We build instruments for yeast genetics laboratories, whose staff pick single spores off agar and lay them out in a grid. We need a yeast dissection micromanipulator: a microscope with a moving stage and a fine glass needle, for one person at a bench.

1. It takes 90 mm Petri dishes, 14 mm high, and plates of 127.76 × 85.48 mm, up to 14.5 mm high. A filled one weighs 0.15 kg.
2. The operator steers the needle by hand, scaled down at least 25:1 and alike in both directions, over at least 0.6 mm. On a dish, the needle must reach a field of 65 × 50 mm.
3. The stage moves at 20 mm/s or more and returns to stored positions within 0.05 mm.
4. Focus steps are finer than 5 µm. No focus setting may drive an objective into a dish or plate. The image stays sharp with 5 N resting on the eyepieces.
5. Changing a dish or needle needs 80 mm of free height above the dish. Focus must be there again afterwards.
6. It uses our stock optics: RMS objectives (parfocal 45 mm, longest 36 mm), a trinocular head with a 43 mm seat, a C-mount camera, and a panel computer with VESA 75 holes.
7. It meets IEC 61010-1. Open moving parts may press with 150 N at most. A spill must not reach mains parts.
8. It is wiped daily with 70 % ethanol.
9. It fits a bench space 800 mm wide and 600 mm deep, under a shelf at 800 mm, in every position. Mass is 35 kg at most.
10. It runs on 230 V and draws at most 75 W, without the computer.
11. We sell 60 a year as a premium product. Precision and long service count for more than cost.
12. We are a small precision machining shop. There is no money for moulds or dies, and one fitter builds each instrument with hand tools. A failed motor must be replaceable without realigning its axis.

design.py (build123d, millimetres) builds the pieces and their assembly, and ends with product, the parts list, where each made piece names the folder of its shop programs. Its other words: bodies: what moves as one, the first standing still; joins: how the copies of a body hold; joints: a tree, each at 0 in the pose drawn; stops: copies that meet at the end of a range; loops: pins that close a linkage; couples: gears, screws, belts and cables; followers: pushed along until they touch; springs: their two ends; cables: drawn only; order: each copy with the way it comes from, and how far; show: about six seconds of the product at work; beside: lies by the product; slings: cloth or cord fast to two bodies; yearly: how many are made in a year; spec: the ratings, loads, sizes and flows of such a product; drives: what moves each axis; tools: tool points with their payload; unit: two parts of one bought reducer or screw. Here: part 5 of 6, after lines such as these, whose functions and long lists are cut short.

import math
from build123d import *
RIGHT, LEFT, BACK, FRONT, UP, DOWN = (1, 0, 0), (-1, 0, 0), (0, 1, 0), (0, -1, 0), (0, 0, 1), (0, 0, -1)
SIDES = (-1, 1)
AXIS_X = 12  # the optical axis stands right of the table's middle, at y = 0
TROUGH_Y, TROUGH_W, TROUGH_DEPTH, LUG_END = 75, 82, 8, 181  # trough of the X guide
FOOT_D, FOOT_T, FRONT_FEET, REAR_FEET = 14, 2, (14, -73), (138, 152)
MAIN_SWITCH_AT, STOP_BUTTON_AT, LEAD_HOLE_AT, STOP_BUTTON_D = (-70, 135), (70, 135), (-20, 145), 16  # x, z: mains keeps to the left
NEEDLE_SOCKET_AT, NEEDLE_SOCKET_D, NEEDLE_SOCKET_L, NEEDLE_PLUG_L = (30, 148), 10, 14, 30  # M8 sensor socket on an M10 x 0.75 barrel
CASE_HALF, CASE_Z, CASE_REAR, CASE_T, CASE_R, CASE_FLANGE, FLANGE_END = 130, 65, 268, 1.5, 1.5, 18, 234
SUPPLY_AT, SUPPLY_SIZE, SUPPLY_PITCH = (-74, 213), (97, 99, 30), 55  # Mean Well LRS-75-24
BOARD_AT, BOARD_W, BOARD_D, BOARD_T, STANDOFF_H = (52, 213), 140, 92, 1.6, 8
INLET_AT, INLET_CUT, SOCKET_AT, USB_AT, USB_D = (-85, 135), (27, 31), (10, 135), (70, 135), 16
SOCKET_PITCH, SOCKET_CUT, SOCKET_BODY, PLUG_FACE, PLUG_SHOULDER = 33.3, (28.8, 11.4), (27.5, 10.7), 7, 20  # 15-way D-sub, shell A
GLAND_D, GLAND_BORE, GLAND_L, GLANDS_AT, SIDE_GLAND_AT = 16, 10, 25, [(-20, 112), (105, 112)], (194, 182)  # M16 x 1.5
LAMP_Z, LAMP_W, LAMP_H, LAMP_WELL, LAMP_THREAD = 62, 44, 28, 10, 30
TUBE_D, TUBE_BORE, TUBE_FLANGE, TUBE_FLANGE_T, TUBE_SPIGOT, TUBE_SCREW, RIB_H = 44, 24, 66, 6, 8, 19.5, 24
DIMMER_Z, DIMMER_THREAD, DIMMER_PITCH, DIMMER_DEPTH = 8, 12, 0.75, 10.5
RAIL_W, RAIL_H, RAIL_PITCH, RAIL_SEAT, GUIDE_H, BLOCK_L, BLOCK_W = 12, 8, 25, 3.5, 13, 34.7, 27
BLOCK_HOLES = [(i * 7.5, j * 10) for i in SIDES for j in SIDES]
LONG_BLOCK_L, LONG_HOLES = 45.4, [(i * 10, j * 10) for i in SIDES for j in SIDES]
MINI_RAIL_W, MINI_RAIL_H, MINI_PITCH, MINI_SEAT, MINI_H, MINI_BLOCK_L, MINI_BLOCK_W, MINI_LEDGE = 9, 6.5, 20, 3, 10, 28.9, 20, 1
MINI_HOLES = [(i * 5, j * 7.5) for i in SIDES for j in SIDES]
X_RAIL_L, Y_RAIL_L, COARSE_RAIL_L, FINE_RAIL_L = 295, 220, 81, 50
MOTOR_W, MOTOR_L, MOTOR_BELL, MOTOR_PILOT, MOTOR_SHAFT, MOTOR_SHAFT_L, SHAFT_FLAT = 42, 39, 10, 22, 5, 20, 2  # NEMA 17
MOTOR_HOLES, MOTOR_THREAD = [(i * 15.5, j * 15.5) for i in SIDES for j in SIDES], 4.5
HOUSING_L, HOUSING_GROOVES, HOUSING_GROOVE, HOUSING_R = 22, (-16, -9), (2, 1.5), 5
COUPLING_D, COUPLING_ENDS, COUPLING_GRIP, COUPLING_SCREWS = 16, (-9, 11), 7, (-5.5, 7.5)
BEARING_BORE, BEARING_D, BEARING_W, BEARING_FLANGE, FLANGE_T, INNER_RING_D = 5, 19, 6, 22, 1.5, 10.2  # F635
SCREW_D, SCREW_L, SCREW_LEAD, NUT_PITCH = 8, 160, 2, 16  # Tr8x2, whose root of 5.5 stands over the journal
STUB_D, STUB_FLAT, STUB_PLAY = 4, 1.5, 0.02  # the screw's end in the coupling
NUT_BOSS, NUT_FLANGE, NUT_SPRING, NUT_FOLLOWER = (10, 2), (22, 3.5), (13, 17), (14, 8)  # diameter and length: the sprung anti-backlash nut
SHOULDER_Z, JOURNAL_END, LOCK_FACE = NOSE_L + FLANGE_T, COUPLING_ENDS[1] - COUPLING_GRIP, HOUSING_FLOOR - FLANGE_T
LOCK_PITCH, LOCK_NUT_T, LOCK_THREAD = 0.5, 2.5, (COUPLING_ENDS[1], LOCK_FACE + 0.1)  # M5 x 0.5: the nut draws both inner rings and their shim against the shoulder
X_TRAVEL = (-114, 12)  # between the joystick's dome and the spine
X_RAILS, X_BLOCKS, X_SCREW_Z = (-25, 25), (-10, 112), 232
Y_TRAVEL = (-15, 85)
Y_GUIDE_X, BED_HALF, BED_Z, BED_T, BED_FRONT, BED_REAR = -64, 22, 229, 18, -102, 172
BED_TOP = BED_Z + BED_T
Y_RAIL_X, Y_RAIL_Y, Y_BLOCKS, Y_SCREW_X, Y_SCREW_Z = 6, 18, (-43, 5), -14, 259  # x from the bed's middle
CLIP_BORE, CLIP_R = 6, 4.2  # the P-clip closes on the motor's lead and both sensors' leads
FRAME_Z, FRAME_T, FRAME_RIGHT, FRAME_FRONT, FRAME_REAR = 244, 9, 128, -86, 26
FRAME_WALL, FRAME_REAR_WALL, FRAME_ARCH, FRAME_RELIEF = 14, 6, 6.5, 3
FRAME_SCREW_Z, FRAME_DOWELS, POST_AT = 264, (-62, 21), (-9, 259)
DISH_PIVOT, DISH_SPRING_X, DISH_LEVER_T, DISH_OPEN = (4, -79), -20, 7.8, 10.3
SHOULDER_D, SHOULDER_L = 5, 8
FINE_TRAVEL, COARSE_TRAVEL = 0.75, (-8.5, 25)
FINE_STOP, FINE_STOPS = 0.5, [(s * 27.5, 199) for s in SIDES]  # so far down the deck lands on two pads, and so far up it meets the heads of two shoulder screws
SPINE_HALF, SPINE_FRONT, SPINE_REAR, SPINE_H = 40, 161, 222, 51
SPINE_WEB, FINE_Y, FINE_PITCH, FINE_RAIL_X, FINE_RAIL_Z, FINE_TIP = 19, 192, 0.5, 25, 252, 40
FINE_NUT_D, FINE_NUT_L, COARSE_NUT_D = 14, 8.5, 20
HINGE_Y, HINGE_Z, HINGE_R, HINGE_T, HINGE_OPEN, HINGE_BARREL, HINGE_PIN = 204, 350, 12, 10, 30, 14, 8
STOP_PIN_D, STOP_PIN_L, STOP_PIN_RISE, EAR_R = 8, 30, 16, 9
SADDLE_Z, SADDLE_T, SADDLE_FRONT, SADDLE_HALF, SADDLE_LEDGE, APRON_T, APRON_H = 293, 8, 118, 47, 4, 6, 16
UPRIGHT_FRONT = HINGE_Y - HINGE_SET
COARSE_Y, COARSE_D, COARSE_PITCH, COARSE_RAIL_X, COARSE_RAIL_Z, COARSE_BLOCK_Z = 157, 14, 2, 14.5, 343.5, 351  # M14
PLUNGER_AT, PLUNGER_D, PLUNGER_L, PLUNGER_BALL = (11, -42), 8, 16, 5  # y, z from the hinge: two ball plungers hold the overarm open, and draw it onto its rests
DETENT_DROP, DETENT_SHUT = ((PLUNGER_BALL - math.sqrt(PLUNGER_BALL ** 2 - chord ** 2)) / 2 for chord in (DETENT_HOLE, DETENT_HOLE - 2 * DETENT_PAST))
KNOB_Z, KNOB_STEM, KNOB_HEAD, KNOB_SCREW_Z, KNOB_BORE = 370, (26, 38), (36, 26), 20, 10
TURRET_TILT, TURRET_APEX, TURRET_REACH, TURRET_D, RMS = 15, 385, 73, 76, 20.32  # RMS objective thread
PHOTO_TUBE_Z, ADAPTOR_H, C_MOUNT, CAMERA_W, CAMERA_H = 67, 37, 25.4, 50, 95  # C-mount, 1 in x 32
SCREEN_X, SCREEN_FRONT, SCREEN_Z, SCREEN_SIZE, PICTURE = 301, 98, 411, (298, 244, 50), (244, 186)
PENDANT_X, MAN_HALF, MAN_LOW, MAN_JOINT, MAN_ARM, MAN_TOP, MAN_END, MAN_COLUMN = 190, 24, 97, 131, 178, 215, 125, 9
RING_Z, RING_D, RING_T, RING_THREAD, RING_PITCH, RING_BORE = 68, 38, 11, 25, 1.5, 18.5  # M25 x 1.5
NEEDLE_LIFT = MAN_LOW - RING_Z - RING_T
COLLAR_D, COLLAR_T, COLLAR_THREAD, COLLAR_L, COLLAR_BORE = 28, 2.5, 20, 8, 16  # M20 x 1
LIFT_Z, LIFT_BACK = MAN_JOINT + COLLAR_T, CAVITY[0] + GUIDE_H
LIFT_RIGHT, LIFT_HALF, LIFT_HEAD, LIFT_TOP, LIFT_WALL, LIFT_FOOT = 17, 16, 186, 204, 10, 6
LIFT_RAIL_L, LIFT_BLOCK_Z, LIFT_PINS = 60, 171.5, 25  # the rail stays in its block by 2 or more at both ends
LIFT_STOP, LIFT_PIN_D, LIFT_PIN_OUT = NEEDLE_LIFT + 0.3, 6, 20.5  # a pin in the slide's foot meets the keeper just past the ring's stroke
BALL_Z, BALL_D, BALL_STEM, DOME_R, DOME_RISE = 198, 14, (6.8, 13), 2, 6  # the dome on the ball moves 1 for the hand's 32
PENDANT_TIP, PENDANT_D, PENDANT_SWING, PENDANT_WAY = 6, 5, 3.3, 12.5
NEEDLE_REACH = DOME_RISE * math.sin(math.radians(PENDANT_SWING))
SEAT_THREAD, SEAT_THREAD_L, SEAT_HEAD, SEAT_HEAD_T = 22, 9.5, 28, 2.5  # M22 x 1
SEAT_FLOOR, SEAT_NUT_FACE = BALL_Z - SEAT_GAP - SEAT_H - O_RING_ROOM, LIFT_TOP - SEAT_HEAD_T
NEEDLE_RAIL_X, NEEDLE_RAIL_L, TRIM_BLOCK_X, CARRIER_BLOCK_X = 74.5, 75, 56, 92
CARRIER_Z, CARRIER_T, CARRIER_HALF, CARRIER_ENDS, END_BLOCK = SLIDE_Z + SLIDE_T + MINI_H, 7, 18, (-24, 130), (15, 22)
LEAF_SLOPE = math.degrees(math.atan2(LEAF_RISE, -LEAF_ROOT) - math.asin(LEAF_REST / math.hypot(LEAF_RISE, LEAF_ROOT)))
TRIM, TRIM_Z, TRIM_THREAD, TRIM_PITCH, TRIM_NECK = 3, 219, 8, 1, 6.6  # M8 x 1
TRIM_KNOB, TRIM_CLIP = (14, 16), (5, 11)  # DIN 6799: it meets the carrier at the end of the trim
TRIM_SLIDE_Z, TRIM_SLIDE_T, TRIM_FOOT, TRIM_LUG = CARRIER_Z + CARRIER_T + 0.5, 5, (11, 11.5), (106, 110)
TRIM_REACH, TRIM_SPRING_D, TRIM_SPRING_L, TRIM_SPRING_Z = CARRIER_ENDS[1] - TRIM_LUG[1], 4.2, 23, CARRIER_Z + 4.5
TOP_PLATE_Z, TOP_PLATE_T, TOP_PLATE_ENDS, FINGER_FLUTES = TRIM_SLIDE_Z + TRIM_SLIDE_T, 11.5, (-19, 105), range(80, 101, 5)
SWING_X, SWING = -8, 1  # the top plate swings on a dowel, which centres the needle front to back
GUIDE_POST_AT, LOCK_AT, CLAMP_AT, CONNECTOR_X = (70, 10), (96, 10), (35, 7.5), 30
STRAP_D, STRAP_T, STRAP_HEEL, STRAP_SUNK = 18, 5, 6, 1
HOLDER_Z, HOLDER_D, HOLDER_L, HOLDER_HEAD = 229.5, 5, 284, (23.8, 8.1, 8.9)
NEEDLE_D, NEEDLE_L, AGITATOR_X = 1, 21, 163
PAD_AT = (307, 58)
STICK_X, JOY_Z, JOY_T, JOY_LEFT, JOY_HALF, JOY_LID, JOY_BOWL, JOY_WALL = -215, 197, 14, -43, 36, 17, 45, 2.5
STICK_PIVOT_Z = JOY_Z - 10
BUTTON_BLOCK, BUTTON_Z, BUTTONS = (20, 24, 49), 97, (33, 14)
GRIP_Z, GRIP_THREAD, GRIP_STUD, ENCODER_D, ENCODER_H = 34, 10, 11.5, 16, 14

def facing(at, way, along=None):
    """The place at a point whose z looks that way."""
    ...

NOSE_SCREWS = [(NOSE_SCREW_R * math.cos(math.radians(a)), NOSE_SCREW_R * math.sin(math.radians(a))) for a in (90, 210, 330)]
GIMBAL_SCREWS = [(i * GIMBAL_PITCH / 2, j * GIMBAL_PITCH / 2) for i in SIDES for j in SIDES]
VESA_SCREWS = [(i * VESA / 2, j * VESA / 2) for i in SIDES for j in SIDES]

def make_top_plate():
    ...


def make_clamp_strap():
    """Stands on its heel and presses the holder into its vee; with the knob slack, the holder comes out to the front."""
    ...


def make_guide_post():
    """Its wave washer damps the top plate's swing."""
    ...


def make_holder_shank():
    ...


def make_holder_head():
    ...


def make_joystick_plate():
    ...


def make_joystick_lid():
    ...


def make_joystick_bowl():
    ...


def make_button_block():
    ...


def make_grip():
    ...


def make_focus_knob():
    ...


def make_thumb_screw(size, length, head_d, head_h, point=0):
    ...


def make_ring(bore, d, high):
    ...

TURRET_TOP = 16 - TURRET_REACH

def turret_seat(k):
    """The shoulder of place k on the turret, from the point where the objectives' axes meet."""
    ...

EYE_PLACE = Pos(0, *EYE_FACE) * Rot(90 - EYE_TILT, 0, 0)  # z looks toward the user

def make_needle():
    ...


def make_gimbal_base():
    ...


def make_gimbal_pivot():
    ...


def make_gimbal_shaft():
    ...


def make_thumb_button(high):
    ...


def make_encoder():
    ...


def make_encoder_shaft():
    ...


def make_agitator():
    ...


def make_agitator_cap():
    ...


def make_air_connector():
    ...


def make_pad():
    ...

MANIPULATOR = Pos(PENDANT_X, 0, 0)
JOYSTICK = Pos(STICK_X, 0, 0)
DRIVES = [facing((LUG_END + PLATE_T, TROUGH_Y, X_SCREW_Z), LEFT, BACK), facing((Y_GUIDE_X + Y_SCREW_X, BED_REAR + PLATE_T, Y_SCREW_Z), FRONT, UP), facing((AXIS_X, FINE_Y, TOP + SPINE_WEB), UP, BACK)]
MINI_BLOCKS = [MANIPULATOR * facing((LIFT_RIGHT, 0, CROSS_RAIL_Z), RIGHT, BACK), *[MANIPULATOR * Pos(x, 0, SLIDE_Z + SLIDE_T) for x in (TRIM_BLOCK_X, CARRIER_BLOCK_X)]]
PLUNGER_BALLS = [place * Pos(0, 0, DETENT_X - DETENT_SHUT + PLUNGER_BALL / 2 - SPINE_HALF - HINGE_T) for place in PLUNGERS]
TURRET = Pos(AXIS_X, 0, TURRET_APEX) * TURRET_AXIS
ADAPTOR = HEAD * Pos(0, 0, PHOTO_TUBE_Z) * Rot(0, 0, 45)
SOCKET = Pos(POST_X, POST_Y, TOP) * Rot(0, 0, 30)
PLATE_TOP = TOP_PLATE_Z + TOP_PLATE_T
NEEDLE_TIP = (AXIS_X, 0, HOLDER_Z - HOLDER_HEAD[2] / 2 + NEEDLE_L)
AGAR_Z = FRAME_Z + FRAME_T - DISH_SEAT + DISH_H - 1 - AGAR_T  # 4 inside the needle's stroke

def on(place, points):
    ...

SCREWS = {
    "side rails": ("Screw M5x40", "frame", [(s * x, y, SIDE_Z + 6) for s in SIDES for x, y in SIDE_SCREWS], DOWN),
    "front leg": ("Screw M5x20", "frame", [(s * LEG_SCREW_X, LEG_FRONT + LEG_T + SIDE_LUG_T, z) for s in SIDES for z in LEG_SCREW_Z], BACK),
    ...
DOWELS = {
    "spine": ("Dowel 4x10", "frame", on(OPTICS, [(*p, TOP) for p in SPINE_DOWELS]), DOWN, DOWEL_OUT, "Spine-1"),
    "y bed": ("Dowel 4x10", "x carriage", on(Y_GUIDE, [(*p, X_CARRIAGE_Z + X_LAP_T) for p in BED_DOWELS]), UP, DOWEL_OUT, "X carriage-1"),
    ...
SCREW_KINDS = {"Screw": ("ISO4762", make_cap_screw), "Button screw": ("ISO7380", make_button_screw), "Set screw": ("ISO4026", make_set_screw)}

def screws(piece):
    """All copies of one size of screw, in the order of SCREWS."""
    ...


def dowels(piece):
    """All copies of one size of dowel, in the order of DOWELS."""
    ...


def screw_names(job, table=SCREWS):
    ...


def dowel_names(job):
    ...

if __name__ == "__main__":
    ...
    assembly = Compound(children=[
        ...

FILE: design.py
        MANIPULATOR * Pos(0, 0, TOP_PLATE_Z) * make_top_plate(),  # Top plate-1
        MANIPULATOR * Pos(*GUIDE_POST_AT, TOP_PLATE_Z) * make_guide_post(),  # Guide post-1
        MANIPULATOR * Pos(*GUIDE_POST_AT, PLATE_TOP) * make_ring(5.3, 10, 0.5),  # Wave washer-1
        MANIPULATOR * Pos(*LOCK_AT, PLATE_TOP) * make_thumb_screw(4, 16, 9, 8),  # Swing lock-1
        MANIPULATOR * Pos(*CLAMP_AT, PLATE_TOP) * make_clamp_strap(),  # Clamp strap-1
        MANIPULATOR * Pos(*CLAMP_AT, HOLDER_Z + HOLDER_D / 2 + STRAP_T) * make_thumb_screw(4, 16, 16, 11),  # Clamp knob-1
        facing((AXIS_X + HOLDER_HEAD[0] / 2 - 8, 0, HOLDER_Z), RIGHT) * make_holder_shank(),  # Holder shank-1
        Pos(AXIS_X, 0, HOLDER_Z) * make_holder_head(),  # Holder head-1
        Pos(NEEDLE_TIP) * Pos(0, 0, -NEEDLE_L) * make_needle(),  # Needle-1
        facing((AXIS_X - NEEDLE_D / 2 - 12, 0, HOLDER_Z), LEFT) * make_thumb_screw(3, 12, 6, 3, 4),  # Needle screw-1
        Pos(AGITATOR_X, 0, HOLDER_Z) * make_agitator(),  # Agitator-1
        Pos(AGITATOR_X, 0, HOLDER_Z) * make_agitator_cap(),  # Agitator cap-1
        MANIPULATOR * facing((CONNECTOR_X, 0, MAN_ARM), DOWN, RIGHT) * make_air_connector(),  # Air connector-1
        Pos(*PAD_AT, 0) * Rot(0, 0, 20) * make_pad(),  # Pad-1
        JOYSTICK * Pos(0, 0, JOY_Z) * make_joystick_plate(),  # Joystick plate-1
        JOYSTICK * Pos(0, 0, JOY_Z + JOY_T) * make_joystick_lid(),  # Joystick lid-1
        JOYSTICK * Pos(0, 0, JOY_Z) * make_joystick_bowl(),  # Joystick bowl-1
        JOYSTICK * Pos(0, 0, STICK_PIVOT_Z) * make_gimbal_base(),  # Gimbal base-1
        JOYSTICK * Pos(0, 0, STICK_PIVOT_Z) * make_gimbal_pivot(),  # Gimbal pivot-1
        JOYSTICK * Pos(0, 0, STICK_PIVOT_Z) * make_gimbal_shaft(),  # Gimbal shaft-1
        JOYSTICK * Pos(0, 0, BUTTON_Z) * make_button_block(),  # Button block-1
        JOYSTICK * facing((0, -BUTTON_BLOCK[1] / 2, BUTTON_Z + BUTTONS[0]), FRONT, RIGHT) * make_thumb_button(18),  # Menu button-1
        JOYSTICK * facing((0, -BUTTON_BLOCK[1] / 2, BUTTON_Z + BUTTONS[1]), FRONT, RIGHT) * make_thumb_button(14),  # Enter button-1
        JOYSTICK * Pos(0, 0, GRIP_Z) * make_grip(),  # Grip-1
        JOYSTICK * Pos(0, 0, GRIP_Z) * make_encoder(),  # Encoder-1
        JOYSTICK * Pos(0, 0, GRIP_Z) * make_encoder_shaft(),  # Encoder shaft-1
        JOYSTICK * Pos(0, 0, GRIP_Z - 0.5) * make_focus_knob(),  # Focus knob-1
        *screws("Button screw M3x5"),  # Button screw M3x5
        *screws("Button screw M3x6"),  # Button screw M3x6
        *screws("Button screw M3x10"),  # Button screw M3x10
        *screws("Button screw M4x10"),  # Button screw M4x10
        *screws("Screw M3x6"),  # Screw M3x6
        *screws("Screw M3x8"),  # Screw M3x8
        *screws("Screw M3x10"),  # Screw M3x10
        *screws("Screw M3x12"),  # Screw M3x12
        *screws("Screw M3x16"),  # Screw M3x16
        *screws("Screw M3x20"),  # Screw M3x20
        *screws("Screw M3x50"),  # Screw M3x50
        *screws("Screw M4x10"),  # Screw M4x10
        *screws("Screw M4x12"),  # Screw M4x12
        *screws("Screw M4x14"),  # Screw M4x14
        *screws("Screw M4x16"),  # Screw M4x16
        *screws("Screw M4x20"),  # Screw M4x20
        *screws("Screw M4x25"),  # Screw M4x25
        *screws("Screw M4x30"),  # Screw M4x30
        *screws("Screw M4x40"),  # Screw M4x40
        *screws("Screw M5x12"),  # Screw M5x12
        *screws("Screw M5x16"),  # Screw M5x16
        *screws("Screw M5x20"),  # Screw M5x20
        *screws("Screw M5x30"),  # Screw M5x30
        *screws("Screw M5x40"),  # Screw M5x40
        *screws("Screw M8x35"),  # Screw M8x35
        *screws("Set screw M3x5"),  # Set screw M3x5
        *screws("Set screw M3x10"),  # Set screw M3x10
        *screws("Set screw M4x8"),  # Set screw M4x8
        *screws("Set screw M5x10"),  # Set screw M5x10
        *screws("Set screw M6x6"),  # Set screw M6x6
        *screws("Set screw M6x12"),  # Set screw M6x12
        *screws("Tapping screw"),  # Tapping screw
        *dowels("Dowel 3x12"),  # Dowel 3x12
        *dowels("Dowel 3x24"),  # Dowel 3x24
        *dowels("Dowel 4x10"),  # Dowel 4x10
        *dowels("Dowel 4x24"),  # Dowel 4x24
        *dowels("Dowel 4x28"),  # Dowel 4x28
        *dowels("Dowel 4x35"),  # Dowel 4x35
        *dowels("Dowel 6x26"),  # Dowel 6x26
    ])


# The product

AL, BRASS, BRONZE, STAINLESS = "aluminium 6061-T6", "brass C360", "phosphor bronze", "stainless steel 303"
SILVER, BLACK, WHITE, BLACK_PAINT, CHROME = "#e4e4e6 anodised aluminium", "#26262c anodised aluminium", "#f0eee6 paint", "#26262c paint", "chrome"
MADE = {
    "Table": (AL, SILVER), "Front leg": (AL, WHITE), "Rear leg": (AL, WHITE), "Side rail": (AL, WHITE), "Left side rail": (AL, WHITE), "Tongue": (AL, SILVER),
    "Case": ("steel DC01", WHITE), "Rear panel": ("steel DC01", WHITE), "Controller": ("FR4", "green"), "Lamp tube": (AL, BLACK), "Lamp block": (AL, SILVER), "Drive housing": (AL, SILVER), "Motor flange": (AL, SILVER),
    "X motor plate": (AL, SILVER), "X carriage": (AL, SILVER), "X nut plate": (AL, SILVER), "Y bed": (AL, SILVER), "Y end plate": (AL, SILVER), "Stop block": (AL, SILVER),
    "Y motor plate": (AL, SILVER), "Y carriage": (AL, SILVER), "Y cover": ("aluminium 5052-H32", SILVER), "Y nut plate": (AL, SILVER), "Sensor flag": ("steel DC01", "zinc steel"), "Dish frame": (AL, BLACK),
    "Dish lever": (AL, SILVER), "Dish post": ("acetal (POM)", "white plastic"), "Dish spring": ("stainless steel 304", "stainless steel"),
    "Spine": (AL, SILVER), "Fine screw": (STAINLESS, "stainless steel"), "Fine nut": (BRONZE, "bronze"), "Focus plate": (AL, SILVER), "Focus cover": ("aluminium 5052-H32", SILVER), "Focus deck": (AL, SILVER), "Hinge post": (AL, SILVER),
    "Detent plate": ("steel C45", "blackened steel"), "Saddle": (AL, SILVER), "Upright": (AL, SILVER), "Arm spring": ("spring steel", "blackened steel"), "Coarse screw": (STAINLESS, "stainless steel"), "Coarse nut": (BRONZE, "bronze"), "Coarse knob": (AL, SILVER),
    "Overarm": (AL, WHITE), "Arm back": (AL, WHITE), "Arm cover": ("PA12", WHITE), "Arm wing": ("aluminium 5052-H32", SILVER),
    "Post socket": (AL, BLACK), "Screen post": ("stainless steel 304", CHROME), "Screen bar": ("stainless steel 304", CHROME), "Tee clamp": (AL, SILVER), "Screen bracket": (AL, SILVER), "VESA plate": (AL, SILVER),
    "Manipulator body": (AL, SILVER), "Ring block": (AL, SILVER), "Cheek": ("aluminium 5052-H32", SILVER), "Side cover": ("aluminium 5052-H32", "#47464a anodised aluminium"),
    "Lift ring": (BRASS, BLACK_PAINT), "Ring collar": (BRASS, "brass"), "Lift slide": (AL, SILVER), "Lift keeper": (AL, SILVER), "Lift spring": ("stainless steel 304", "stainless steel"), "Ball seat": ("PTFE", "white plastic"), "Seat nut": (BRASS, "brass"),
    "Pendant ball": (STAINLESS, CHROME), "Pendant rod": (STAINLESS, CHROME), "Slide plate": (AL, SILVER), "Carrier": (AL, SILVER), "Drive leaf": ("stainless spring steel 301", "stainless steel"),
    "Drive cup": (BRASS, "brass"), "Trim slide": (AL, SILVER), "Trim spring": ("stainless steel 304", "stainless steel"), "Top plate": (AL, SILVER),
    "Clamp strap": (AL, BLACK), "Guide post": (STAINLESS, "stainless steel"), "Trim knob": (BRASS, BLACK_PAINT), "Holder shank": (STAINLESS, "stainless steel"), "Holder head": ("acrylic", "clear"),
    "Joystick plate": (AL, SILVER), "Joystick lid": ("PA12", "#33333b plastic"), "Joystick bowl": ("PA12", "#33333b plastic"), "Button block": (AL, SILVER), "Grip": (AL, BLACK), "Focus knob": (AL, BLACK),
}


def thread(male, d, pitch, start, end):
    return {"male": male, "d": d, "pitch": pitch, "from": list(start), "to": list(end)}


def outer(d, pitch, z0, z1):
    return [thread(True, d, pitch, (0, 0, z0), (0, 0, z1))]


def inner(d, pitch, depth, points, way=UP):
    return [thread(False, d, pitch, p, Vector(p) - Vector(way) * depth) for p in points]

THREADS = {
    "Lamp tube": outer(LAMP_THREAD, 1, -TUBE_SPIGOT, -3), "Lamp block": inner(LAMP_THREAD, 1, TUBE_SPIGOT + 1, [(0, 0, LAMP_H)]) + inner(DIMMER_THREAD, DIMMER_PITCH, DIMMER_DEPTH, [(LAMP_W / 2, 0, DIMMER_Z)], RIGHT),
    "Dish post": outer(3, 0.5, -5, -1), "Dish frame": inner(3, 0.5, FRAME_REAR_WALL, [(POST_AT[0], FRAME_REAR, POST_AT[1] - FRAME_Z)], BACK),
    "Fine screw": outer(SCREW_D, FINE_PITCH, SHOULDER_Z, FINE_TIP) + outer(BEARING_BORE, LOCK_PITCH, *LOCK_THREAD), "Fine nut": inner(SCREW_D, FINE_PITCH, FINE_NUT_L + 4, [(0, 0, FINE_NUT_L)]),
    "Coarse screw": outer(COARSE_D, COARSE_PITCH, 0, KNOB_Z - SADDLE_Z - SADDLE_T - 1.5), "Coarse nut": inner(COARSE_D, COARSE_PITCH, 22, [(0, 0, 18)]),
    "Lift ring": outer(RING_THREAD, RING_PITCH, RING_T + 3, MAN_JOINT - RING_Z) + inner(COLLAR_THREAD, 1, COLLAR_L + 1.5, [(0, 0, MAN_JOINT - RING_Z)]), "Ring collar": outer(COLLAR_THREAD, 1, -COLLAR_L, -2),
    "Ring block": inner(RING_THREAD, RING_PITCH, MAN_JOINT - MAN_LOW, [(0, 0, MAN_JOINT - MAN_LOW)]),
    "Lift slide": inner(SEAT_THREAD, 1, SEAT_THREAD_L, [(0, 0, SEAT_NUT_FACE - LIFT_Z)]), "Seat nut": outer(SEAT_THREAD, 1, SEAT_NUT_FACE - BALL_Z - SEAT_THREAD_L + 1.5, SEAT_NUT_FACE - BALL_Z - 1.6),
    "Guide post": outer(3, 0.5, -TRIM_SLIDE_T, -1), "Trim slide": inner(3, 0.5, TRIM_SLIDE_T, [(*GUIDE_POST_AT, TRIM_SLIDE_T)]),
    "Trim knob": outer(TRIM_THREAD, TRIM_PITCH, 2 - TRIM_REACH, TRIM - 1), "Carrier": inner(TRIM_THREAD, TRIM_PITCH, END_BLOCK[0], [(CARRIER_ENDS[1], 0, TRIM_Z - CARRIER_Z)], RIGHT),
    "Grip": outer(GRIP_THREAD, 1, BUTTON_Z - GRIP_Z + 1.6, BUTTON_Z - GRIP_Z + GRIP_STUD), "Button block": inner(GRIP_THREAD, 1, GRIP_STUD + 1.5, [(0, 0, 0)], DOWN),
}


def bought(name, finish, material, grams, threads=(), **more):
    return {"bought": name, "finish": finish, "material": material, "grams": grams, **({"threads": list(threads)} if threads else {}), **more}


STEEL, DARK, RED = "steel", "black plastic", "#e0202a plastic"
MOTOR, GUIDE, LEAD = "stepper motor NEMA 17, 1.8 deg, 24 V 1 A, 0.4 N m, shaft 5 x 20 with a flat", "miniature linear ball guide MGN12C, preloaded", "lead screw Tr8x2 with sprung brass anti-backlash nut, end machined"
LONG_GUIDE, MINI_GUIDE = "miniature linear ball guide MGN12H, preloaded", "miniature linear ball guide MGN9C, preloaded, without end seals"
BEARING, NOSEPIECE = "flanged ball bearing F635ZZ", "quadruple nosepiece with ball detent"
HINGE, PLUNGER = "torque hinge insert, 1.5 N m both ways, knurled barrel and shaft", "ball spring plunger M8x16, heavy spring, 38 to 68 N"  # the springs leave 1.8 N m at most of the overarm's 5.9, so the inserts hold it at any angle
TRINOCULAR, COMPUTER, AGITATOR = "trinocular microscope head, 30 deg", "panel computer IEI AFL-12A with 12.1 inch touchscreen, 12 V 40 W", "pneumatic needle agitator with spring clip"
GIMBAL, ENCODER = "spring-centred Hall joystick gimbal 5 V with sprung pull switch", "incremental rotary encoder 16 mm 5 V with detent"
STOP, USB_SOCKET = "latching mushroom stop button 16 mm, turn to release, 1 NC + 1 NO, 24 V 3 A", "panel USB B socket M16 with lead"
NEEDLE_SOCKET_KIND = "panel sensor socket M8, 3 poles, 24 V, with lead"
RMS_PITCH, C_PITCH = 25.4 / 36, 25.4 / 32
TARGET_SCREWS = [SCREWS[job][0] for job in ("focus targets", "needle target")]  # of carbon steel, which an inductive sensor sees at its full range
BOUGHT = {
    "Foot": {"bought": f"FOOT {FOOT_D}x{FOOT_T}"}, "Standoff": {"bought": f"STANDOFF M3x{STANDOFF_H}"}, "Earth nut": {"bought": "ISO4032 M4"}, "Clinch nut": {"bought": "CLINCH M3"},
    "Stop pin": {"bought": f"ISO2338 {STOP_PIN_D}x{STOP_PIN_L}"},
    "Coarse clip": {"bought": "DIN6799 6"}, "Trim clip": {"bought": f"DIN6799 {TRIM_CLIP[0]}"}, "Seat spring": {"bought": "ORING 13x1.5"}, "Tapping screw": {"bought": "TAPPING 2.9x13"},
    **{name: {"bought": f"{SCREW_KINDS[name.rpartition(' ')[0]][0]} {name.split()[-1]}", "finish": "zinc steel" if name in TARGET_SCREWS else "stainless steel"} for name, *_ in SCREWS.values() if name != "Tapping screw"},
    **{name: {"bought": name.replace("Dowel", "ISO2338")} for name, *_ in DOWELS.values()}, "Lock nut": {"bought": f"ISO4035 M{BEARING_BORE}x{LOCK_PITCH}"},
    "Clamp lever": bought("adjustable clamp lever M6 with thrust pin", "#e4e4e6 paint", "zinc", 45, outer(6, 1, -32, 0)),
    "Bar lever": bought("adjustable clamp lever M6 with short thrust pin", CHROME, "zinc", 30, outer(6, 1, -7.5, 0)),
    "Post screw": bought("ball-head thumb screw M6 with thrust pin", RED, STEEL, 8, outer(6, 1, -11.5, 0)),
    "Head screw": bought("knurled thumb screw M4x30 with dog point", CHROME, STEEL, 7, outer(4, 0.7, -19, 0)),
    "Clamp knob": bought("knurled thumb screw M4x16", DARK, STEEL, 10, outer(4, 0.7, -16, 0)), "Swing lock": bought("small knurled thumb screw M4x16", "stainless steel", "stainless steel", 5, outer(4, 0.7, -16, 0)),
    "Adaptor screw": bought("knurled thumb screw M4x8", DARK, STEEL, 4, outer(4, 0.7, -8, 0)),
    "Needle screw": bought("nylon thumb screw M3x12 with dog point", "white plastic", "PA6", 0.2, outer(3, 0.5, -8, 0)),
    **dict.fromkeys(("Shoulder screw", "Focus stop"), bought("shoulder screw 5x8 M4", "stainless steel", "stainless steel", 4, outer(4, 0.7, -SHOULDER_L - 5.5, -SHOULDER_L))),
    "Rest pad": bought("hardened and ground rest pad 10 x 3", STEEL, "hardened steel", 1.8), "Spring anchor": bought("grooved spring anchor M5", "stainless steel", "stainless steel", 6, outer(5, 0.8, -8, 0)),
    "Wave washer": bought("light wave spring washer 5.3 x 10, 15 N at 0.5 high", "stainless steel", "stainless spring steel", 0.1),
    "Toothed washer": bought("toothed lock washer DIN 6798 M4", "zinc steel", "spring steel", 0.1),
    "Earth stud": bought("self-clinching stud M4x10", "zinc steel", STEEL, 1, outer(4, 0.7, -10, -CASE_T)),  # its hole and its washer's seat are masked from the powder coat
    "Window": bought("glass window 40 x 3", "clear", "glass", 9),
    "Condenser": bought("long-distance condenser lens with iris and filter tray", "clear", "glass", 90),
    "Lamp": bought("daylight white LED module 5 V 1 W", "white plastic", "aluminium", 2),
    "Dimmer": bought("sealed knob potentiometer 10k 5 V", "#5a606a plastic", "plastic", 8, outer(DIMMER_THREAD, DIMMER_PITCH, -9, 0)),
    "Power supply": bought("power supply Mean Well LRS-75-24, 100-240 V to 24 V 3.2 A 75 W", "zinc steel", STEEL, 250, inner(3, 0.5, 5, [(0, s * SUPPLY_PITCH / 2, 0) for s in SIDES], DOWN)),
    "Mains inlet": bought("IEC C14 snap-in mains inlet with filter and 2 A fuse, 250 V", DARK, "PA6", 35),
    "Main switch": bought("snap-in rocker switch, two poles, 250 V 6 A", RED, "PA6", 5),
    "Stop button": bought(STOP, RED, "PA6", 18, outer(STOP_BUTTON_D, 1, -12, 0)), "Stop button nut": bought(STOP, "nickel", "brass", 3, inner(STOP_BUTTON_D, 1, 2.5, [(0, 0, 2.5)])),
    "Case seal": bought("self-adhesive closed-cell foam strip 6 x 3", "black foam", "foam", 1),
    "USB socket": bought(USB_SOCKET, DARK, "PA6", 14, outer(USB_D, 1, -12, 0)), "USB socket nut": bought(USB_SOCKET, DARK, "PA6", 1, inner(USB_D, 1, 3, [(0, 0, 3)])),
    "Needle socket": bought(NEEDLE_SOCKET_KIND, "nickel", "brass", 8, outer(NEEDLE_SOCKET_D, 0.75, -NEEDLE_SOCKET_L, 0) + inner(8, 1, 7, [(0, 0, 4)])),
    "Needle socket nut": bought(NEEDLE_SOCKET_KIND, "nickel", "brass", 2, inner(NEEDLE_SOCKET_D, 0.75, 3, [(0, 0, 3)])), "Needle plug": bought("keyed sensor plug M8, 3 poles, 24 V", DARK, "PA6", 5, outer(8, 1, -6, 0)),
    "Gland": {"bought": f"GLAND M{GLAND_D}", "finish": DARK}, "Gland nut": bought("lock nut M16x1.5 for a cable gland", DARK, "PA6", 2, inner(GLAND_D, 1.5, 5, [(0, 0, 5)])),
    "Lead bush": bought("ribbed strain relief bush for a 4 mm lead", "black rubber", "rubber", 1), "Small lead bush": bought("ribbed strain relief bush for a 2 mm lead", "black rubber", "rubber", 0.4), "Cable clip": bought(f"P-clip {CLIP_BORE} mm", DARK, "PA6", 1),
    "D socket": bought("15-way D-sub socket", "zinc steel", STEEL, 8), "D plug": bought("15-way D-sub plug with hood", "#77787c plastic", "ABS", 20),
    "Panel D socket": bought("15-way D-sub socket with clinch nuts", "zinc steel", STEEL, 9, inner(3, 0.5, 5, [(s * SOCKET_PITCH / 2, 0, 1) for s in SIDES])),
    **{name: bought(f"D-sub jack post M3, {high:g} high", "nickel", "brass", 1, outer(3, 0.5, -6, 0) + inner(3, 0.5, high - 0.5, [(0, 0, high)])) for name, high in (("Panel jack post", PLUG_FACE - 1 - CASE_T), ("Jack post", PLUG_FACE - 1))},
    "Motor stator": bought(MOTOR, "#141416 paint", STEEL, 220, inner(3, 0.5, MOTOR_THREAD, [(*p, -HOUSING_L) for p in MOTOR_HOLES])), "Motor end bell": bought(MOTOR, "aluminium", "aluminium", 35), "Motor rotor": bought(MOTOR, STEEL, STEEL, 22),
    "Coupling": bought("beam coupling 16 x 20, 5 to 4 mm, for set screws", "aluminium", "aluminium", 9, [t for d, z in zip((MOTOR_SHAFT, STUB_D), COUPLING_SCREWS) for t in inner(3, 0.5, (COUPLING_D - d) / 2, [(COUPLING_D / 2, 0, z)], RIGHT)]),
    "Bearing outer ring": bought(BEARING, STEEL, STEEL, 6.5), "Bearing inner ring": bought(BEARING, STEEL, STEEL, 2.5), "Bearing shim": bought("shim ring 5 x 10 x 0.5", STEEL, STEEL, 0.2),
    "Lead screw": bought(LEAD, "stainless steel", "stainless steel", 60, outer(BEARING_BORE, LOCK_PITCH, *LOCK_THREAD)), "Lead nut": bought(LEAD, "brass", "brass", 22, inner(3, 0.5, NUT_FLANGE[1], [(s * NUT_PITCH / 2, 0, 0) for s in SIDES])),
    **{name: bought(kind, STEEL, "hardened steel", round(0.65 * length)) for name, kind, length in (("X rail", GUIDE, X_RAIL_L), ("Y rail", GUIDE, Y_RAIL_L), ("Lift rail", GUIDE, LIFT_RAIL_L), ("Fine rail", LONG_GUIDE, FINE_RAIL_L), ("Coarse rail", LONG_GUIDE, COARSE_RAIL_L))},
    "Guide block": bought(GUIDE, STEEL, "hardened steel", 34, inner(3, 0.5, 4, [(*p, GUIDE_H) for p in BLOCK_HOLES])),
    "Long guide block": bought(LONG_GUIDE, STEEL, "hardened steel", 54, inner(3, 0.5, 4, [(*p, GUIDE_H) for p in LONG_HOLES])),
    **{name: bought(MINI_GUIDE, STEEL, "hardened steel", round(0.38 * length)) for name, length in (("Cross rail", 2 * LIFT_HALF), ("Needle rail", NEEDLE_RAIL_L))},
    "Small guide block": bought(MINI_GUIDE, STEEL, "hardened steel", 16, inner(3, 0.5, 3, [(*p, MINI_H) for p in MINI_HOLES])),
    "Limit sensor": bought("inductive proximity sensor 6 x 6, face sensing, 1.6 mm, 24 V, NPN open collector, normally closed", DARK, "PBT", 3), "Home sensor": bought("inductive proximity sensor 6 x 6, end sensing, 1.6 mm, 24 V, NPN open collector, normally closed", DARK, "PBT", 3),
    "Top sensor": bought("inductive proximity sensor 6 x 6, end sensing, 1.6 mm, second frequency, 24 V, NPN open collector, normally open", DARK, "PBT", 3),
    "Needle sensor": bought("inductive proximity sensor 6 x 6, face sensing, 1.6 mm, 24 V, NPN open collector, normally open", DARK, "PBT", 3),
    **{name: bought(f"pleated fabric bellows, {size}", "#2c2c34 fabric", "fabric", grams) for name, size, grams in (("X bellows", "66 x 47", 15), ("Front bellows", "44 x 25", 8), ("Rear bellows", "58 x 30", 14), ("Focus bellows", "flat, 72 wide", 5))},
    "Hinge barrel": bought(HINGE, CHROME, STEEL, 16), "Hinge shaft": bought(HINGE, STEEL, STEEL, 8),
    "Plunger": bought(PLUNGER, "stainless steel", "stainless steel", 3.5, outer(PLUNGER_D, 1.25, -PLUNGER_L, 0)), "Plunger ball": bought(PLUNGER, STEEL, "hardened steel", 0.5),
    "Thrust bush": bought("flanged sintered bronze bush 8x12x5", "bronze", "sintered bronze", 4),
    "Nosepiece mount": bought(NOSEPIECE, "#55565a paint", "aluminium", 70, inner(3, 0.5, 6, [(*p, 0) for p in NOSE_SCREWS])),
    "Turret": bought(NOSEPIECE, "#e4e4e6 paint", "brass", 160, [thread(False, RMS, RMS_PITCH, *on(turret_seat(k), [(0, 0, 0), (0, 0, 5.5)])) for k in range(4)]),
    "Objective x4": bought("microscope objective x4, RMS", CHROME, "brass", 70, outer(RMS, RMS_PITCH, 0, 4.5)),
    "Objective x20": bought("microscope objective x20, extra-long working distance, RMS", CHROME, "brass", 95, outer(RMS, RMS_PITCH, 0, 4.5)),
    "Objective x10": bought("microscope objective x10, long working distance, RMS", CHROME, "brass", 55, outer(RMS, RMS_PITCH, 0, 4.5)),
    "Dust cap": bought("nosepiece dust cap, RMS", DARK, "ABS", 2, outer(RMS, RMS_PITCH, 0, 4)),
    "Head": bought(TRINOCULAR, "#f2f0dc paint", "aluminium", 800), "Binocular": bought(TRINOCULAR, BLACK, "aluminium", 300),
    "Eyepiece": bought("wide-field eyepiece x15 with eye cup", "#1c1c20 plastic", "aluminium", 70),
    "Camera adaptor": bought("C-mount camera adaptor", CHROME, "brass", 110, outer(C_MOUNT, C_PITCH, ADAPTOR_H, ADAPTOR_H + 4) + inner(4, 0.7, 5, [(17.5, 0, 7)], RIGHT)),
    "Camera": bought("C-mount camera 1024 x 768, USB 2.0, 5 V 2 W", "#e2e2e0 paint", "aluminium", 260, inner(C_MOUNT, C_PITCH, 8, [(0, 0, 0)], DOWN)),
    "Camera plug": bought("USB B plug of the camera's lead", "#77726f plastic", "PVC", 10),
    "Tube plug": bought("ribbed end plug for 19 mm tube", CHROME, "ABS", 2),
    "Computer": bought(COMPUTER, "#a9a9ab plastic", "ABS", 1900, inner(4, 0.7, 8, [(x, SCREEN_SIZE[2], z) for x, z in VESA_SCREWS], BACK)), "Touch glass": bought(COMPUTER, "#dededf plastic", "glass", 230),
    "Petri dish": bought("Petri dish 90 mm with agar", "clear", "PS", 42, prop=True), "Needle": bought("glass dissection needle", "clear", "glass", 0.03),
    "Agitator": bought(AGITATOR, "white plastic", "acetal (POM)", 4), "Agitator cap": bought(AGITATOR, RED, "acetal (POM)", 1),
    "Air connector": bought("tube connector M5 with two barbs", DARK, "PA6", 4, outer(5, 0.8, -5, 0)), "Pad": bought("pneumatic press pad 90 mm", "#3a3638 rubber", "rubber", 70),
    "Gimbal base": bought(GIMBAL, DARK, "PA6", 45, inner(3, 0.5, 6, [(*p, 10) for p in GIMBAL_SCREWS])), "Gimbal pivot": bought(GIMBAL, DARK, "acetal (POM)", 5), "Gimbal shaft": bought(GIMBAL, "stainless steel", "stainless steel", 20),
    "Menu button": bought("push button switch, red cap, 5 V", RED, "ABS", 2), "Enter button": bought("push button switch, black cap, 5 V", DARK, "ABS", 2),
    "Encoder": bought(ENCODER, DARK, "zinc", 8), "Encoder shaft": bought(ENCODER, STEEL, STEEL, 4),
}


def one(*pieces):
    return [f"{piece}-1" for piece in pieces]


def some(piece, *numbers):
    return [f"{piece}-{k}" for k in numbers]


def spindle(k, screw):
    return [f"Motor rotor-{k}", f"Coupling-{k}", f"Lock nut-{k}", f"Bearing shim-{k}", screw, *some("Bearing inner ring", 2 * k - 1, 2 * k)]


def motor(k):
    return [f"Motor stator-{k}", f"Motor end bell-{k}"]


BODIES = {
    "frame": one("Table"),
    "x carriage": one("X carriage", "X nut plate", "Lead nut", "Y bed", "Y rail", "Y end plate", "Stop block", "Y motor plate", "Front bellows", "Rear bellows", "Sensor flag", "Cable clip") + some("Guide block", 1, 2, 3, 4) + some("Limit sensor", 3, 4) + ["Drive housing-2", "Motor flange-2"] + motor(2) + some("Bearing outer ring", 3, 4),
    "y carriage": one("Y carriage", "Y cover", "Y nut plate", "Dish frame", "Dish post", "Dish spring", "Petri dish", "Shoulder screw") + ["Lead nut-2", "Sensor flag-2"] + some("Guide block", 5, 6),
    "dish lever": one("Dish lever"),
    "x spindle": spindle(1, "Lead screw-1"), "y spindle": spindle(2, "Lead screw-2"), "fine spindle": spindle(3, "Fine screw-1"),
    "focus slide": one("Focus plate", "Focus cover", "Focus deck", "Fine nut") + some("Long guide block", 1, 2) + some("Hinge post", 1, 2) + some("Stop pin", 1, 2) + some("Hinge barrel", 1, 2) + some("Plunger", 1, 2) + some("Spring anchor", 1, 2) + some("Arm spring", 1, 2),
    "left detent": ["Plunger ball-1"], "right detent": ["Plunger ball-2"],
    "saddle": one("Saddle", "Upright", "Thrust bush") + some("Long guide block", 3, 4) + some("Detent plate", 1, 2) + some("Hinge shaft", 1, 2) + some("Focus bellows", 1, 2) + some("Rest pad", 1, 2) + some("Spring anchor", 3, 4),
    "coarse screw": one("Coarse screw", "Coarse clip", "Coarse knob"),
    "overarm": one("Overarm", "Arm back", "Arm cover", "Coarse nut", "Nosepiece mount", "Head", "Binocular", "Head screw", "Camera adaptor", "Adaptor screw", "Camera", "Camera plug") + some("Arm wing", 1, 2) + some("Coarse rail", 1, 2) + some("Eyepiece", 1, 2),
    "turret": one("Turret", "Objective x4", "Objective x10", "Objective x20", "Dust cap"),
    "lift ring": one("Lift ring", "Ring collar"),
    "lift slide": one("Lift slide", "Lift rail", "Lift spring", "Cross rail", "Seat spring", "Ball seat", "Seat nut"),
    "pendant": one("Pendant ball", "Pendant rod"),
    "slide plate": one("Slide plate", "Needle rail", "Small guide block"),
    "carrier": one("Carrier", "Drive leaf", "Drive cup", "Trim spring") + ["Small guide block-3"],
    "trim knob": one("Trim knob", "Trim clip"),
    "trim slide": one("Trim slide", "Guide post", "Wave washer", "Swing lock") + ["Small guide block-2"],
    "top plate": one("Top plate", "Clamp strap", "Clamp knob", "Holder shank", "Holder head", "Needle", "Needle screw", "Agitator", "Agitator cap"),
    "gimbal": one("Gimbal pivot"),
    "stick": one("Gimbal shaft", "Button block", "Menu button", "Enter button", "Grip", "Encoder"),
    "focus knob": one("Focus knob", "Encoder shaft"),
}
for job, (_, body, *_) in SCREWS.items():
    BODIES[body] += screw_names(job)
for job, (_, body, *_) in DOWELS.items():
    BODIES[body] += dowel_names(job)


def joint(name, kind, parent, child, at, axis, span=None, **more):
    return {"name": name, "type": kind, "on": parent, "moves": child, "at": list(at), "axis": list(axis), **({"range": span} if span else {}), **more}


def put(names, way=UP, travel=60, **more):
    return {"put": [names] if isinstance(names, str) else names, "from": list(way), "travel": travel, **more}


def drive_in(job, travel=80):
    return put(screw_names(job), SCREWS[job][3], travel)


def press_in(job):
    return put(dowel_names(job), DOWELS[job][3], 15)


def group(name, *steps):
    return {"group": name, "steps": list(steps)}


def bearing_steps(k, way):
    """The two bearings of drive unit k go into its housing, with their shim; way is where its screw points."""
    first, second = (put([f"Bearing outer ring-{n}", f"Bearing inner ring-{n}"], w, 50) for n, w in ((2 * k, -Vector(way)), (2 * k - 1, way)))
    return [put(f"Drive housing-{k}"), first, put(f"Bearing shim-{k}", way), second]


def coupling_steps(k, way, name):
    return [put(f"Lock nut-{k}", way), put(f"Coupling-{k}", way), drive_in(f"{name} journal", 30)]


def motor_steps(k, way, name):
    """The motor gets its flange aside, and goes on last."""
    unit = group(f"{name} motor", put(motor(k) + [f"Motor rotor-{k}"]), put(f"Motor flange-{k}", -Vector(way)), drive_in(f"{name} motor"))
    return [unit, put(f"@{name} motor", way), *[drive_in(f"{name} {job}", 40) for job in ("spigot 1", "spigot 2", "motor shaft")]]


ORDER = [
    put("Table-1"), put("Window-1"),
    group("stand", put("Front leg-1"), put(one("Side rail", "Left side rail"), BACK), drive_in("front leg", 25)), put("@stand", DOWN), drive_in("side rails"),
    group("rear leg", put("Rear leg-1"), put("Main switch-1", FRONT), put("Stop button-1", FRONT), put("Stop button nut-1", BACK), put("Lead bush-2", FRONT), put("Needle socket-1", FRONT), put("Needle socket nut-1", BACK)),
    put("@rear leg", BACK, 200), drive_in("rear leg"), put(some("Foot", 1, 2, 3, 4), DOWN, 10), put("Toothed washer-4", DOWN), drive_in("table earth"),
    group("lamp tube", put("Lamp tube-1"), put("Condenser-1"), drive_in("condenser")), put("@lamp tube", DOWN, 220), drive_in("lamp tube", 140),
    group("lamp", put("Lamp block-1"), put("Lamp-1"), drive_in("lamp"), put("Dimmer-1", RIGHT), put("Lead bush-1", BACK)), put("@lamp", DOWN, 100),
    put(some("X rail", 1, 2) + some("Guide block", 1, 2, 3, 4)), drive_in("x rails"), put(some("Limit sensor", 1, 2)), drive_in("x sensors"), drive_in("x stop"),
    group("x carriage", put("X carriage-1"), put("Sensor flag-1", DOWN), drive_in("x flag"), press_in("y bed")), put("@x carriage"), drive_in("x carriage"),
    group("x screw", put("X nut plate-1"), put(one("Lead screw", "Lead nut"), LEFT, 80), drive_in("x nut")), put("@x screw", RIGHT, 220), drive_in("x nut plate"),
    group("x motor plate", put("X motor plate-1"), press_in("x buffer")), put("@x motor plate", RIGHT), drive_in("x motor plate"), group("x housing", *bearing_steps(1, LEFT)), put("@x housing", RIGHT), drive_in("x housing"),
    *coupling_steps(1, RIGHT, "x"), *motor_steps(1, RIGHT, "x"), put("X bellows-1"),
    put("Y bed-1"), drive_in("y bed"), put("Y rail-1"), drive_in("y rail"), put(some("Guide block", 5), FRONT, 120), put(some("Guide block", 6), BACK, 200), put(some("Limit sensor", 3, 4)), drive_in("y sensors"),
    group("y carriage", put("Y carriage-1"), put("Sensor flag-2", DOWN), drive_in("y flag"), press_in("dish frame")), put("@y carriage"), drive_in("y carriage"), put("Y cover-1"), drive_in("y cover"),
    group("y screw", put("Y nut plate-1"), put(["Lead screw-2", "Lead nut-2"], FRONT, 140), drive_in("y nut", 140)), put("@y screw", BACK, 300), drive_in("y nut plate", 240),
    group("y motor plate", put("Y motor plate-1"), press_in("y buffer")), put("@y motor plate", BACK, 120), drive_in("y motor plate", 130), group("y housing", *bearing_steps(2, FRONT)), put("@y housing", BACK, 130), drive_in("y housing"),
    *coupling_steps(2, BACK, "y"), *motor_steps(2, BACK, "y"),
    put("Cable clip-1", LEFT), drive_in("cable clip"), group("y end plate", put("Y end plate-1"), press_in("y stop")), put("@y end plate", FRONT), drive_in("y end plate"), put("Stop block-1", DOWN, 230), drive_in("stop block"), put(one("Front bellows", "Rear bellows")),
    group("dish frame", put("Dish frame-1"), put("Dish post-1", FRONT, 130), put("Dish spring-1", FRONT), put("Dish lever-1", FRONT), put("Shoulder screw-1"), put(dowel_names("dish stop"), DOWN, 15)), put("@dish frame", path=[[6, 0, 0], [0, 0, 60]]), drive_in("dish frame", 30),
    group("fine housing", *bearing_steps(3, UP), put("Fine screw-1"), *coupling_steps(3, DOWN, "fine")),
    group("focus deck", put("Focus deck-1"), put("Fine nut-1", DOWN), drive_in("focus targets"), press_in("left post"), press_in("right post"), put(some("Spring anchor", 1, 2), BACK)),
    group("left post", put("Hinge post-1"), put("Stop pin-1", RIGHT)), group("right post", put("Hinge post-2"), put("Stop pin-2", LEFT)),
    group("overarm", put("Overarm-1"), put("Coarse nut-1", DOWN), put(one("Nosepiece mount", "Turret"), DOWN), drive_in("nosepiece"), put("Arm back-1", BACK), drive_in("arm back"), put("Arm cover-1"), drive_in("arm cover"),
          put(some("Coarse rail", 1, 2), BACK), drive_in("coarse rails"), put(some("Long guide block", 3, 4)), put("Arm wing-1", LEFT), drive_in("left wing"), put("Arm wing-2", RIGHT), drive_in("right wing")),
    group("saddle", put("Saddle-1"), put(some("Rest pad", 1, 2), DOWN, 10), put("Thrust bush-1"), put("Coarse screw-1"), put("Coarse clip-1", path=[[0, -15, 0], [0, 0, -15]]), put(some("Focus bellows", 1, 2)), put("@overarm", UP, 120), put("Upright-1", BACK), drive_in("upright"), drive_in("saddle walls"), drive_in("coarse blocks"),
          put(some("Spring anchor", 3, 4), BACK), put("Coarse knob-1"), drive_in("coarse knob"), put("Detent plate-1", LEFT), drive_in("left detent"), put("Detent plate-2", RIGHT), drive_in("right detent")),
    group("spine", put("Spine-1"), press_in("spine"), put(some("Fine rail", 1, 2), FRONT), drive_in("fine rails"), put(some("Long guide block", 1, 2)), put(one("Home sensor", "Top sensor"), FRONT), drive_in("fine sensors"),
          put("@fine housing", DOWN, 90), drive_in("fine housing"), *motor_steps(3, DOWN, "fine"), put("@focus deck"), put(some("Focus stop", 1, 2)), put("Focus plate-1", FRONT), drive_in("focus plate"), drive_in("focus deck"), put("Focus cover-1", FRONT), drive_in("focus cover"), drive_in("rests"),
          put("@saddle"), put("@left post", LEFT), drive_in("left post"), put("@right post", RIGHT), drive_in("right post"), put(["Hinge barrel-1", "Hinge shaft-1"], LEFT), put(["Hinge barrel-2", "Hinge shaft-2"], RIGHT),
          put(["Plunger-1", "Plunger ball-1"], LEFT, 25), put(["Plunger-2", "Plunger ball-2"], RIGHT, 25), put(some("Arm spring", 1, 2), BACK, 30)),
    put("@spine", UP, 120), drive_in("spine"),
    *[put(name, -(TURRET * turret_seat(k)).z_axis.direction, 8) for k, name in enumerate(one("Objective x4", "Objective x10", "Dust cap", "Objective x20"))],
    put("Post socket-1", RIGHT, 100), drive_in("post socket"),
    group("case", put("Case-1"), put(some("Standoff", 1, 2, 3, 4), DOWN), put(some("Clinch nut", 1, 2), RIGHT, 20), put(some("Clinch nut", 3, 4), LEFT, 20), put("Earth stud-2", LEFT), put("Toothed washer-2", RIGHT, 20), put("Earth nut-2", RIGHT, 20),
          put("Gland-3", RIGHT), put("Gland nut-3", LEFT), put("Power supply-1", BACK, 130), drive_in("supply"), put("Controller-1", path=[[0, 0, 5], [0, 130, 0]]), drive_in("controller", 30)),
    put("@case", DOWN, 220), drive_in("case", 160), put("Toothed washer-3", BACK, 130), drive_in("leg earth", 130),
    group("rear panel", put("Rear panel-1"), put("Case seal-1"), put(one("Earth stud", "Mains inlet", "USB socket") + some("Gland", 1, 2), BACK), put(one("Toothed washer", "Panel D socket"), FRONT), put(some("Panel jack post", 1, 2), BACK),
          put(one("Earth nut", "USB socket nut") + some("Gland nut", 1, 2), FRONT)),
    put("@rear panel", BACK, 80), drive_in("left of the panel", 30), drive_in("right of the panel", 30),
    group("pendant", put("Pendant ball-1"), put("Pendant rod-1", DOWN)),
    group("carrier", put("Carrier-1"), put("Drive leaf-1", DOWN), drive_in("drive leaf"), put("Drive cup-1", Vector(DOWN).rotate(Axis.Y, LEAF_SLOPE), 10)), group("trim slide", put("Trim slide-1"), press_in("swing")),
    group("lift keeper", put("Lift keeper-1"), put("Lift spring-1", DOWN)),
    group("lift slide", put("Lift slide-1"), put("Lift rail-1", LEFT), drive_in("lift rail"), put("Guide block-7", DOWN), drive_in("needle target"), put("@lift keeper", BACK), put(dowel_names("lift stop"), DOWN, 30), put("Seat spring-1"), put("Ball seat-1"), put("@pendant", UP, 210), put("Seat nut-1"),
          put("Cross rail-1", RIGHT), drive_in("cross rail"), put("Small guide block-1", BACK), put("Slide plate-1", RIGHT), drive_in("slide plate", 100),
          put("Needle rail-1"), drive_in("needle rail"), put("Small guide block-2", RIGHT, 90), put("Small guide block-3", RIGHT), put("@carrier"), drive_in("carrier"),
          put("Trim spring-1"), put("@trim slide"), drive_in("trim slide"), put("Trim knob-1", RIGHT), put("Trim clip-1", UP, 20), put("Top plate-1"), put("Wave washer-1"), put(one("Guide post", "Swing lock"))),
    group("ring block", put("Ring block-1"), put("Lift ring-1", DOWN), put("Ring collar-1"), put("Small lead bush-1", LEFT), put("Needle sensor-1"), drive_in("needle sensor")), group("right tongue", put("Tongue-2"), press_in("right tongue")),
    group("manipulator", put("Manipulator body-1"), put(dowel_names("lift block"), LEFT, 30), put("Air connector-1", DOWN), put("@ring block", DOWN), put("Cheek-1", FRONT), drive_in("front cheek"), put("Cheek-2", BACK), drive_in("rear cheek"),
          put("@lift slide", UP, 220), drive_in("lift block"), drive_in("lift keeper"), put("@right tongue", LEFT), drive_in("right tongue"), put("Side cover-1", FRONT), drive_in("front side cover"), put("Side cover-2", BACK), drive_in("rear side cover")),
    put("@manipulator", RIGHT, 120), put("Needle plug-1", FRONT, 30),
    group("grip", put("Grip-1"), put(one("Encoder", "Encoder shaft"), DOWN), drive_in("encoder"), put("Focus knob-1", DOWN), drive_in("focus knob")),
    group("joystick", put("Joystick plate-1"), group("left tongue", put("Tongue-1"), press_in("left tongue")), put("@left tongue", RIGHT), drive_in("left tongue"), put(one("Gimbal base", "Gimbal pivot", "Gimbal shaft"), DOWN), drive_in("gimbal"), put("D socket-1", BACK), put(some("Jack post", 1, 2), BACK),
          put("Joystick lid-1"), drive_in("joystick lid"), put("Joystick bowl-1", DOWN, 80), drive_in("joystick bowl"), put("Button block-1", DOWN), drive_in("button block"), put(one("Menu button", "Enter button"), FRONT), put("@grip", DOWN)),
    put("@joystick", LEFT, 120), put(some("Clamp lever", 1, 2), FRONT, 100), put(some("D plug", 1, 2), BACK), drive_in("plug locks", 50),
    group("holder", put("Holder shank-1"), put("Holder head-1", LEFT), put("Needle-1"), put("Needle screw-1", LEFT)),
    put("@holder", path=[[0, 0, 4.2], [360, 0, 0]]), put("Clamp strap-1"), put("Clamp knob-1"), put(one("Agitator", "Agitator cap")),
    put(one("Head", "Binocular"), UP, 100), put("Head screw-1", RIGHT), put(some("Eyepiece", 1, 2), EYE_PLACE.z_axis.direction), put("Camera adaptor-1"), put("Adaptor screw-1", ADAPTOR.x_axis.direction), put("Camera-1"), put("Camera plug-1"),
    put("Screen post-1", UP, 200), put("Post screw-1", -SOCKET.y_axis.direction, 32), put("Tee clamp-1"), drive_in("tee clamp"), put("Screen bar-1", RIGHT, 400), put("Bar lever-1", FRONT, 30),
    group("screen", put("Screen bracket-1"), put("VESA plate-1", FRONT), drive_in("vesa plate"), put(one("Computer", "Touch glass"), FRONT), drive_in("computer")),
    put("@screen", RIGHT, 200), drive_in("bracket slit"), put("Tube plug-1", LEFT), put("Tube plug-2", RIGHT),
    put("Petri dish-1", path=[[0, 0, 11], [40, 0, 0], [0, -150, 0]]), put("Pad-1"),
]

LOCKED = {  # threads that turn, shake or are set get thread locker
    "Focus plate-1": screw_names("rests"), "Focus deck-1": screw_names("focus targets"), "Spine-1": some("Focus stop", 1, 2), "Coarse knob-1": screw_names("coarse knob"), "Focus knob-1": screw_names("focus knob"),
    **{f"Coupling-{k}": screw_names(f"{name} motor shaft") + screw_names(f"{name} journal") for k, name in enumerate(("x", "y", "fine"), 1)},
    **{f"Drive housing-{k}": screw_names(f"{name} spigot 1") + screw_names(f"{name} spigot 2") for k, name in enumerate(("x", "y", "fine"), 1)},
    **{screw: [f"Lock nut-{k}"] for k, screw in enumerate(["Lead screw-1", "Lead screw-2", "Fine screw-1"], 1)}, **{f"Hinge post-{k}": [f"Plunger-{k}"] for k in (1, 2)},
    "Dish frame-1": one("Shoulder screw"), "Trim slide-1": one("Guide post"), "Lift ring-1": one("Ring collar"), "Lift slide-1": one("Seat nut"), "Button block-1": one("Grip") + screw_names("button block"),
}

JOINS = [
    ["Window-1", "Table-1", "glue"], ["Touch glass-1", "Computer-1", "glue"], *[[f"Foot-{k}", "Front leg-1" if k < 3 else "Rear leg-1", "glue"] for k in range(1, 5)], ["Case seal-1", "Rear panel-1", "glue"],
    ["Lead bush-1", "Lamp block-1", "press"], ["Lead bush-2", "Rear leg-1", "press"], ["Small lead bush-1", "Ring block-1", "press"],
    ["Mains inlet-1", "Rear panel-1", "snap"], ["Earth stud-1", "Rear panel-1", "press"], ["Main switch-1", "Rear leg-1", "snap"],
    *[[name, "Case-1", "press"] for name in some("Standoff", 1, 2, 3, 4) + some("Clinch nut", 1, 2, 3, 4) + ["Earth stud-2"]],
    ["Camera plug-1", "Camera-1", "press"],  # it holds by its sprung shell and pulls out by hand
    *[[name, "Screen bar-1", "press"] for name in some("Tube plug", 1, 2)],
    *[[f"Bearing outer ring-{n}", f"Drive housing-{(n + 1) // 2}", "press"] for n in range(1, 7)],
    *[[name, entry[5], "press"] for job, entry in DOWELS.items() for name in dowel_names(job)],
    *[[name, end, "glue"] for name, *ends in (one("X bellows", "X motor plate", "X nut plate"), one("Front bellows", "Y end plate", "Y carriage"), one("Rear bellows", "Y motor plate", "Y nut plate")) for end in ends],
    *[[name, end, "glue"] for name in some("Focus bellows", 1, 2) for end in one("Saddle", "Overarm")],
    ["Petri dish-1", "Dish frame-1", "rests"], ["Fine nut-1", "Focus deck-1", "press"], ["Coarse nut-1", "Overarm-1", "press"], ["Thrust bush-1", "Saddle-1", "press"],
    *[[f"{a}-{k}", b, "press"] for k in (1, 2) for a, b in (("Stop pin", f"Hinge post-{k}"), ("Hinge barrel", f"Hinge post-{k}"), ("Hinge shaft", "Upright-1"), ("Rest pad", "Saddle-1"))],
    *[[name, holder, "glue"] for holder, names in LOCKED.items() for name in names],  # screwed, with a thread locker that a key undoes
    ["Coarse clip-1", "Coarse screw-1", "snap"], ["Trim clip-1", "Trim knob-1", "snap"], *[[name, "Binocular-1", "rests"] for name in some("Eyepiece", 1, 2)],
    ["Screen bracket-1", "Screen bar-1", "clamp"], ["Pendant rod-1", "Pendant ball-1", "glue"], ["Drive cup-1", "Drive leaf-1", "glue"],
    ["Holder head-1", "Holder shank-1", "glue"], ["Agitator-1", "Holder shank-1", "snap"], ["Menu button-1", "Button block-1", "glue"], ["Enter button-1", "Button block-1", "glue"],
]

RING_TURNS, TO_AGAR = (rise / RING_PITCH * 360 for rise in (NEEDLE_LIFT, AGAR_Z - NEEDLE_TIP[2]))
JOINTS = [
    joint("stage x", "slide", "frame", "x carriage", (X_BLOCKS[0], TROUGH_Y, X_SCREW_Z), RIGHT, X_TRAVEL),
    joint("stage y", "slide", "x carriage", "y carriage", (Y_GUIDE_X + Y_RAIL_X, 0, BED_TOP + RAIL_H), BACK, Y_TRAVEL),
    joint("fine focus", "slide", "frame", "focus slide", (AXIS_X, SPINE_FRONT, FINE_RAIL_Z), UP, [-FINE_STOP, FINE_STOP]),
    joint("x motor", "hinge", "frame", "x spindle", DRIVES[0].position, LEFT),
    joint("y motor", "hinge", "x carriage", "y spindle", DRIVES[1].position, FRONT),
    joint("focus motor", "hinge", "frame", "fine spindle", DRIVES[2].position, DOWN),
    joint("dish clip", "hinge", "y carriage", "dish lever", (*DISH_PIVOT, FRAME_Z + FRAME_T), DOWN, [0, DISH_OPEN]),
    joint("overarm hinge", "hinge", "focus slide", "saddle", (AXIS_X, HINGE_Y, HINGE_Z), LEFT, [0, HINGE_OPEN], holds_by=one("Plunger ball", "Detent plate")),
    *[joint(body, "slide", "focus slide", body, place.position, -place.z_axis.direction, [-DETENT_SHUT, DETENT_DROP - DETENT_SHUT]) for body, place in zip(("left detent", "right detent"), PLUNGER_BALLS)],
    joint("coarse knob", "hinge", "saddle", "coarse screw", (AXIS_X, COARSE_Y, SADDLE_Z + SADDLE_T), DOWN, [z / COARSE_PITCH * 360 for z in COARSE_TRAVEL]),
    joint("coarse focus", "slide", "saddle", "overarm", (AXIS_X, UPRIGHT_FRONT, COARSE_BLOCK_Z), UP, COARSE_TRAVEL),
    joint("nosepiece", "hinge", "overarm", "turret", (TURRET * Pos(0, 0, TURRET_TOP)).position, TURRET.z_axis.direction, holds_by=one("Nosepiece mount", "Turret")),
    joint("needle ring", "screw", "frame", "lift ring", (PENDANT_X, 0, MAN_LOW), UP, [0, RING_TURNS], pitch=RING_PITCH, after={"stage x": -80}),  # under a dish the needle meets the agar first
    joint("needle z", "slide", "frame", "lift slide", (PENDANT_X + LIFT_BACK, 0, LIFT_BLOCK_Z), UP, [0, LIFT_STOP]),
    joint("pendant", "ball", "lift slide", "pendant", (PENDANT_X, 0, BALL_Z), UP, [-PENDANT_SWING, PENDANT_SWING], holds_by=one("Ball seat", "Pendant ball")),
    joint("needle y", "slide", "lift slide", "slide plate", MINI_BLOCKS[0].position, BACK, [-NEEDLE_REACH, NEEDLE_REACH]),
    joint("needle x", "slide", "slide plate", "carrier", MINI_BLOCKS[2].position, RIGHT, [-NEEDLE_REACH, NEEDLE_REACH]),
    joint("trim knob", "screw", "carrier", "trim knob", (PENDANT_X + CARRIER_ENDS[1], 0, TRIM_Z), RIGHT, [s * TRIM / TRIM_PITCH * 360 for s in SIDES], pitch=TRIM_PITCH),  # clockwise moves the needle left
    joint("needle trim", "slide", "slide plate", "trim slide", MINI_BLOCKS[1].position, RIGHT, [-TRIM, TRIM]),
    joint("needle swing", "hinge", "trim slide", "top plate", (PENDANT_X + SWING_X, 0, TOP_PLATE_Z), UP, [-SWING, SWING], holds_by=one("Swing lock", "Top plate")),
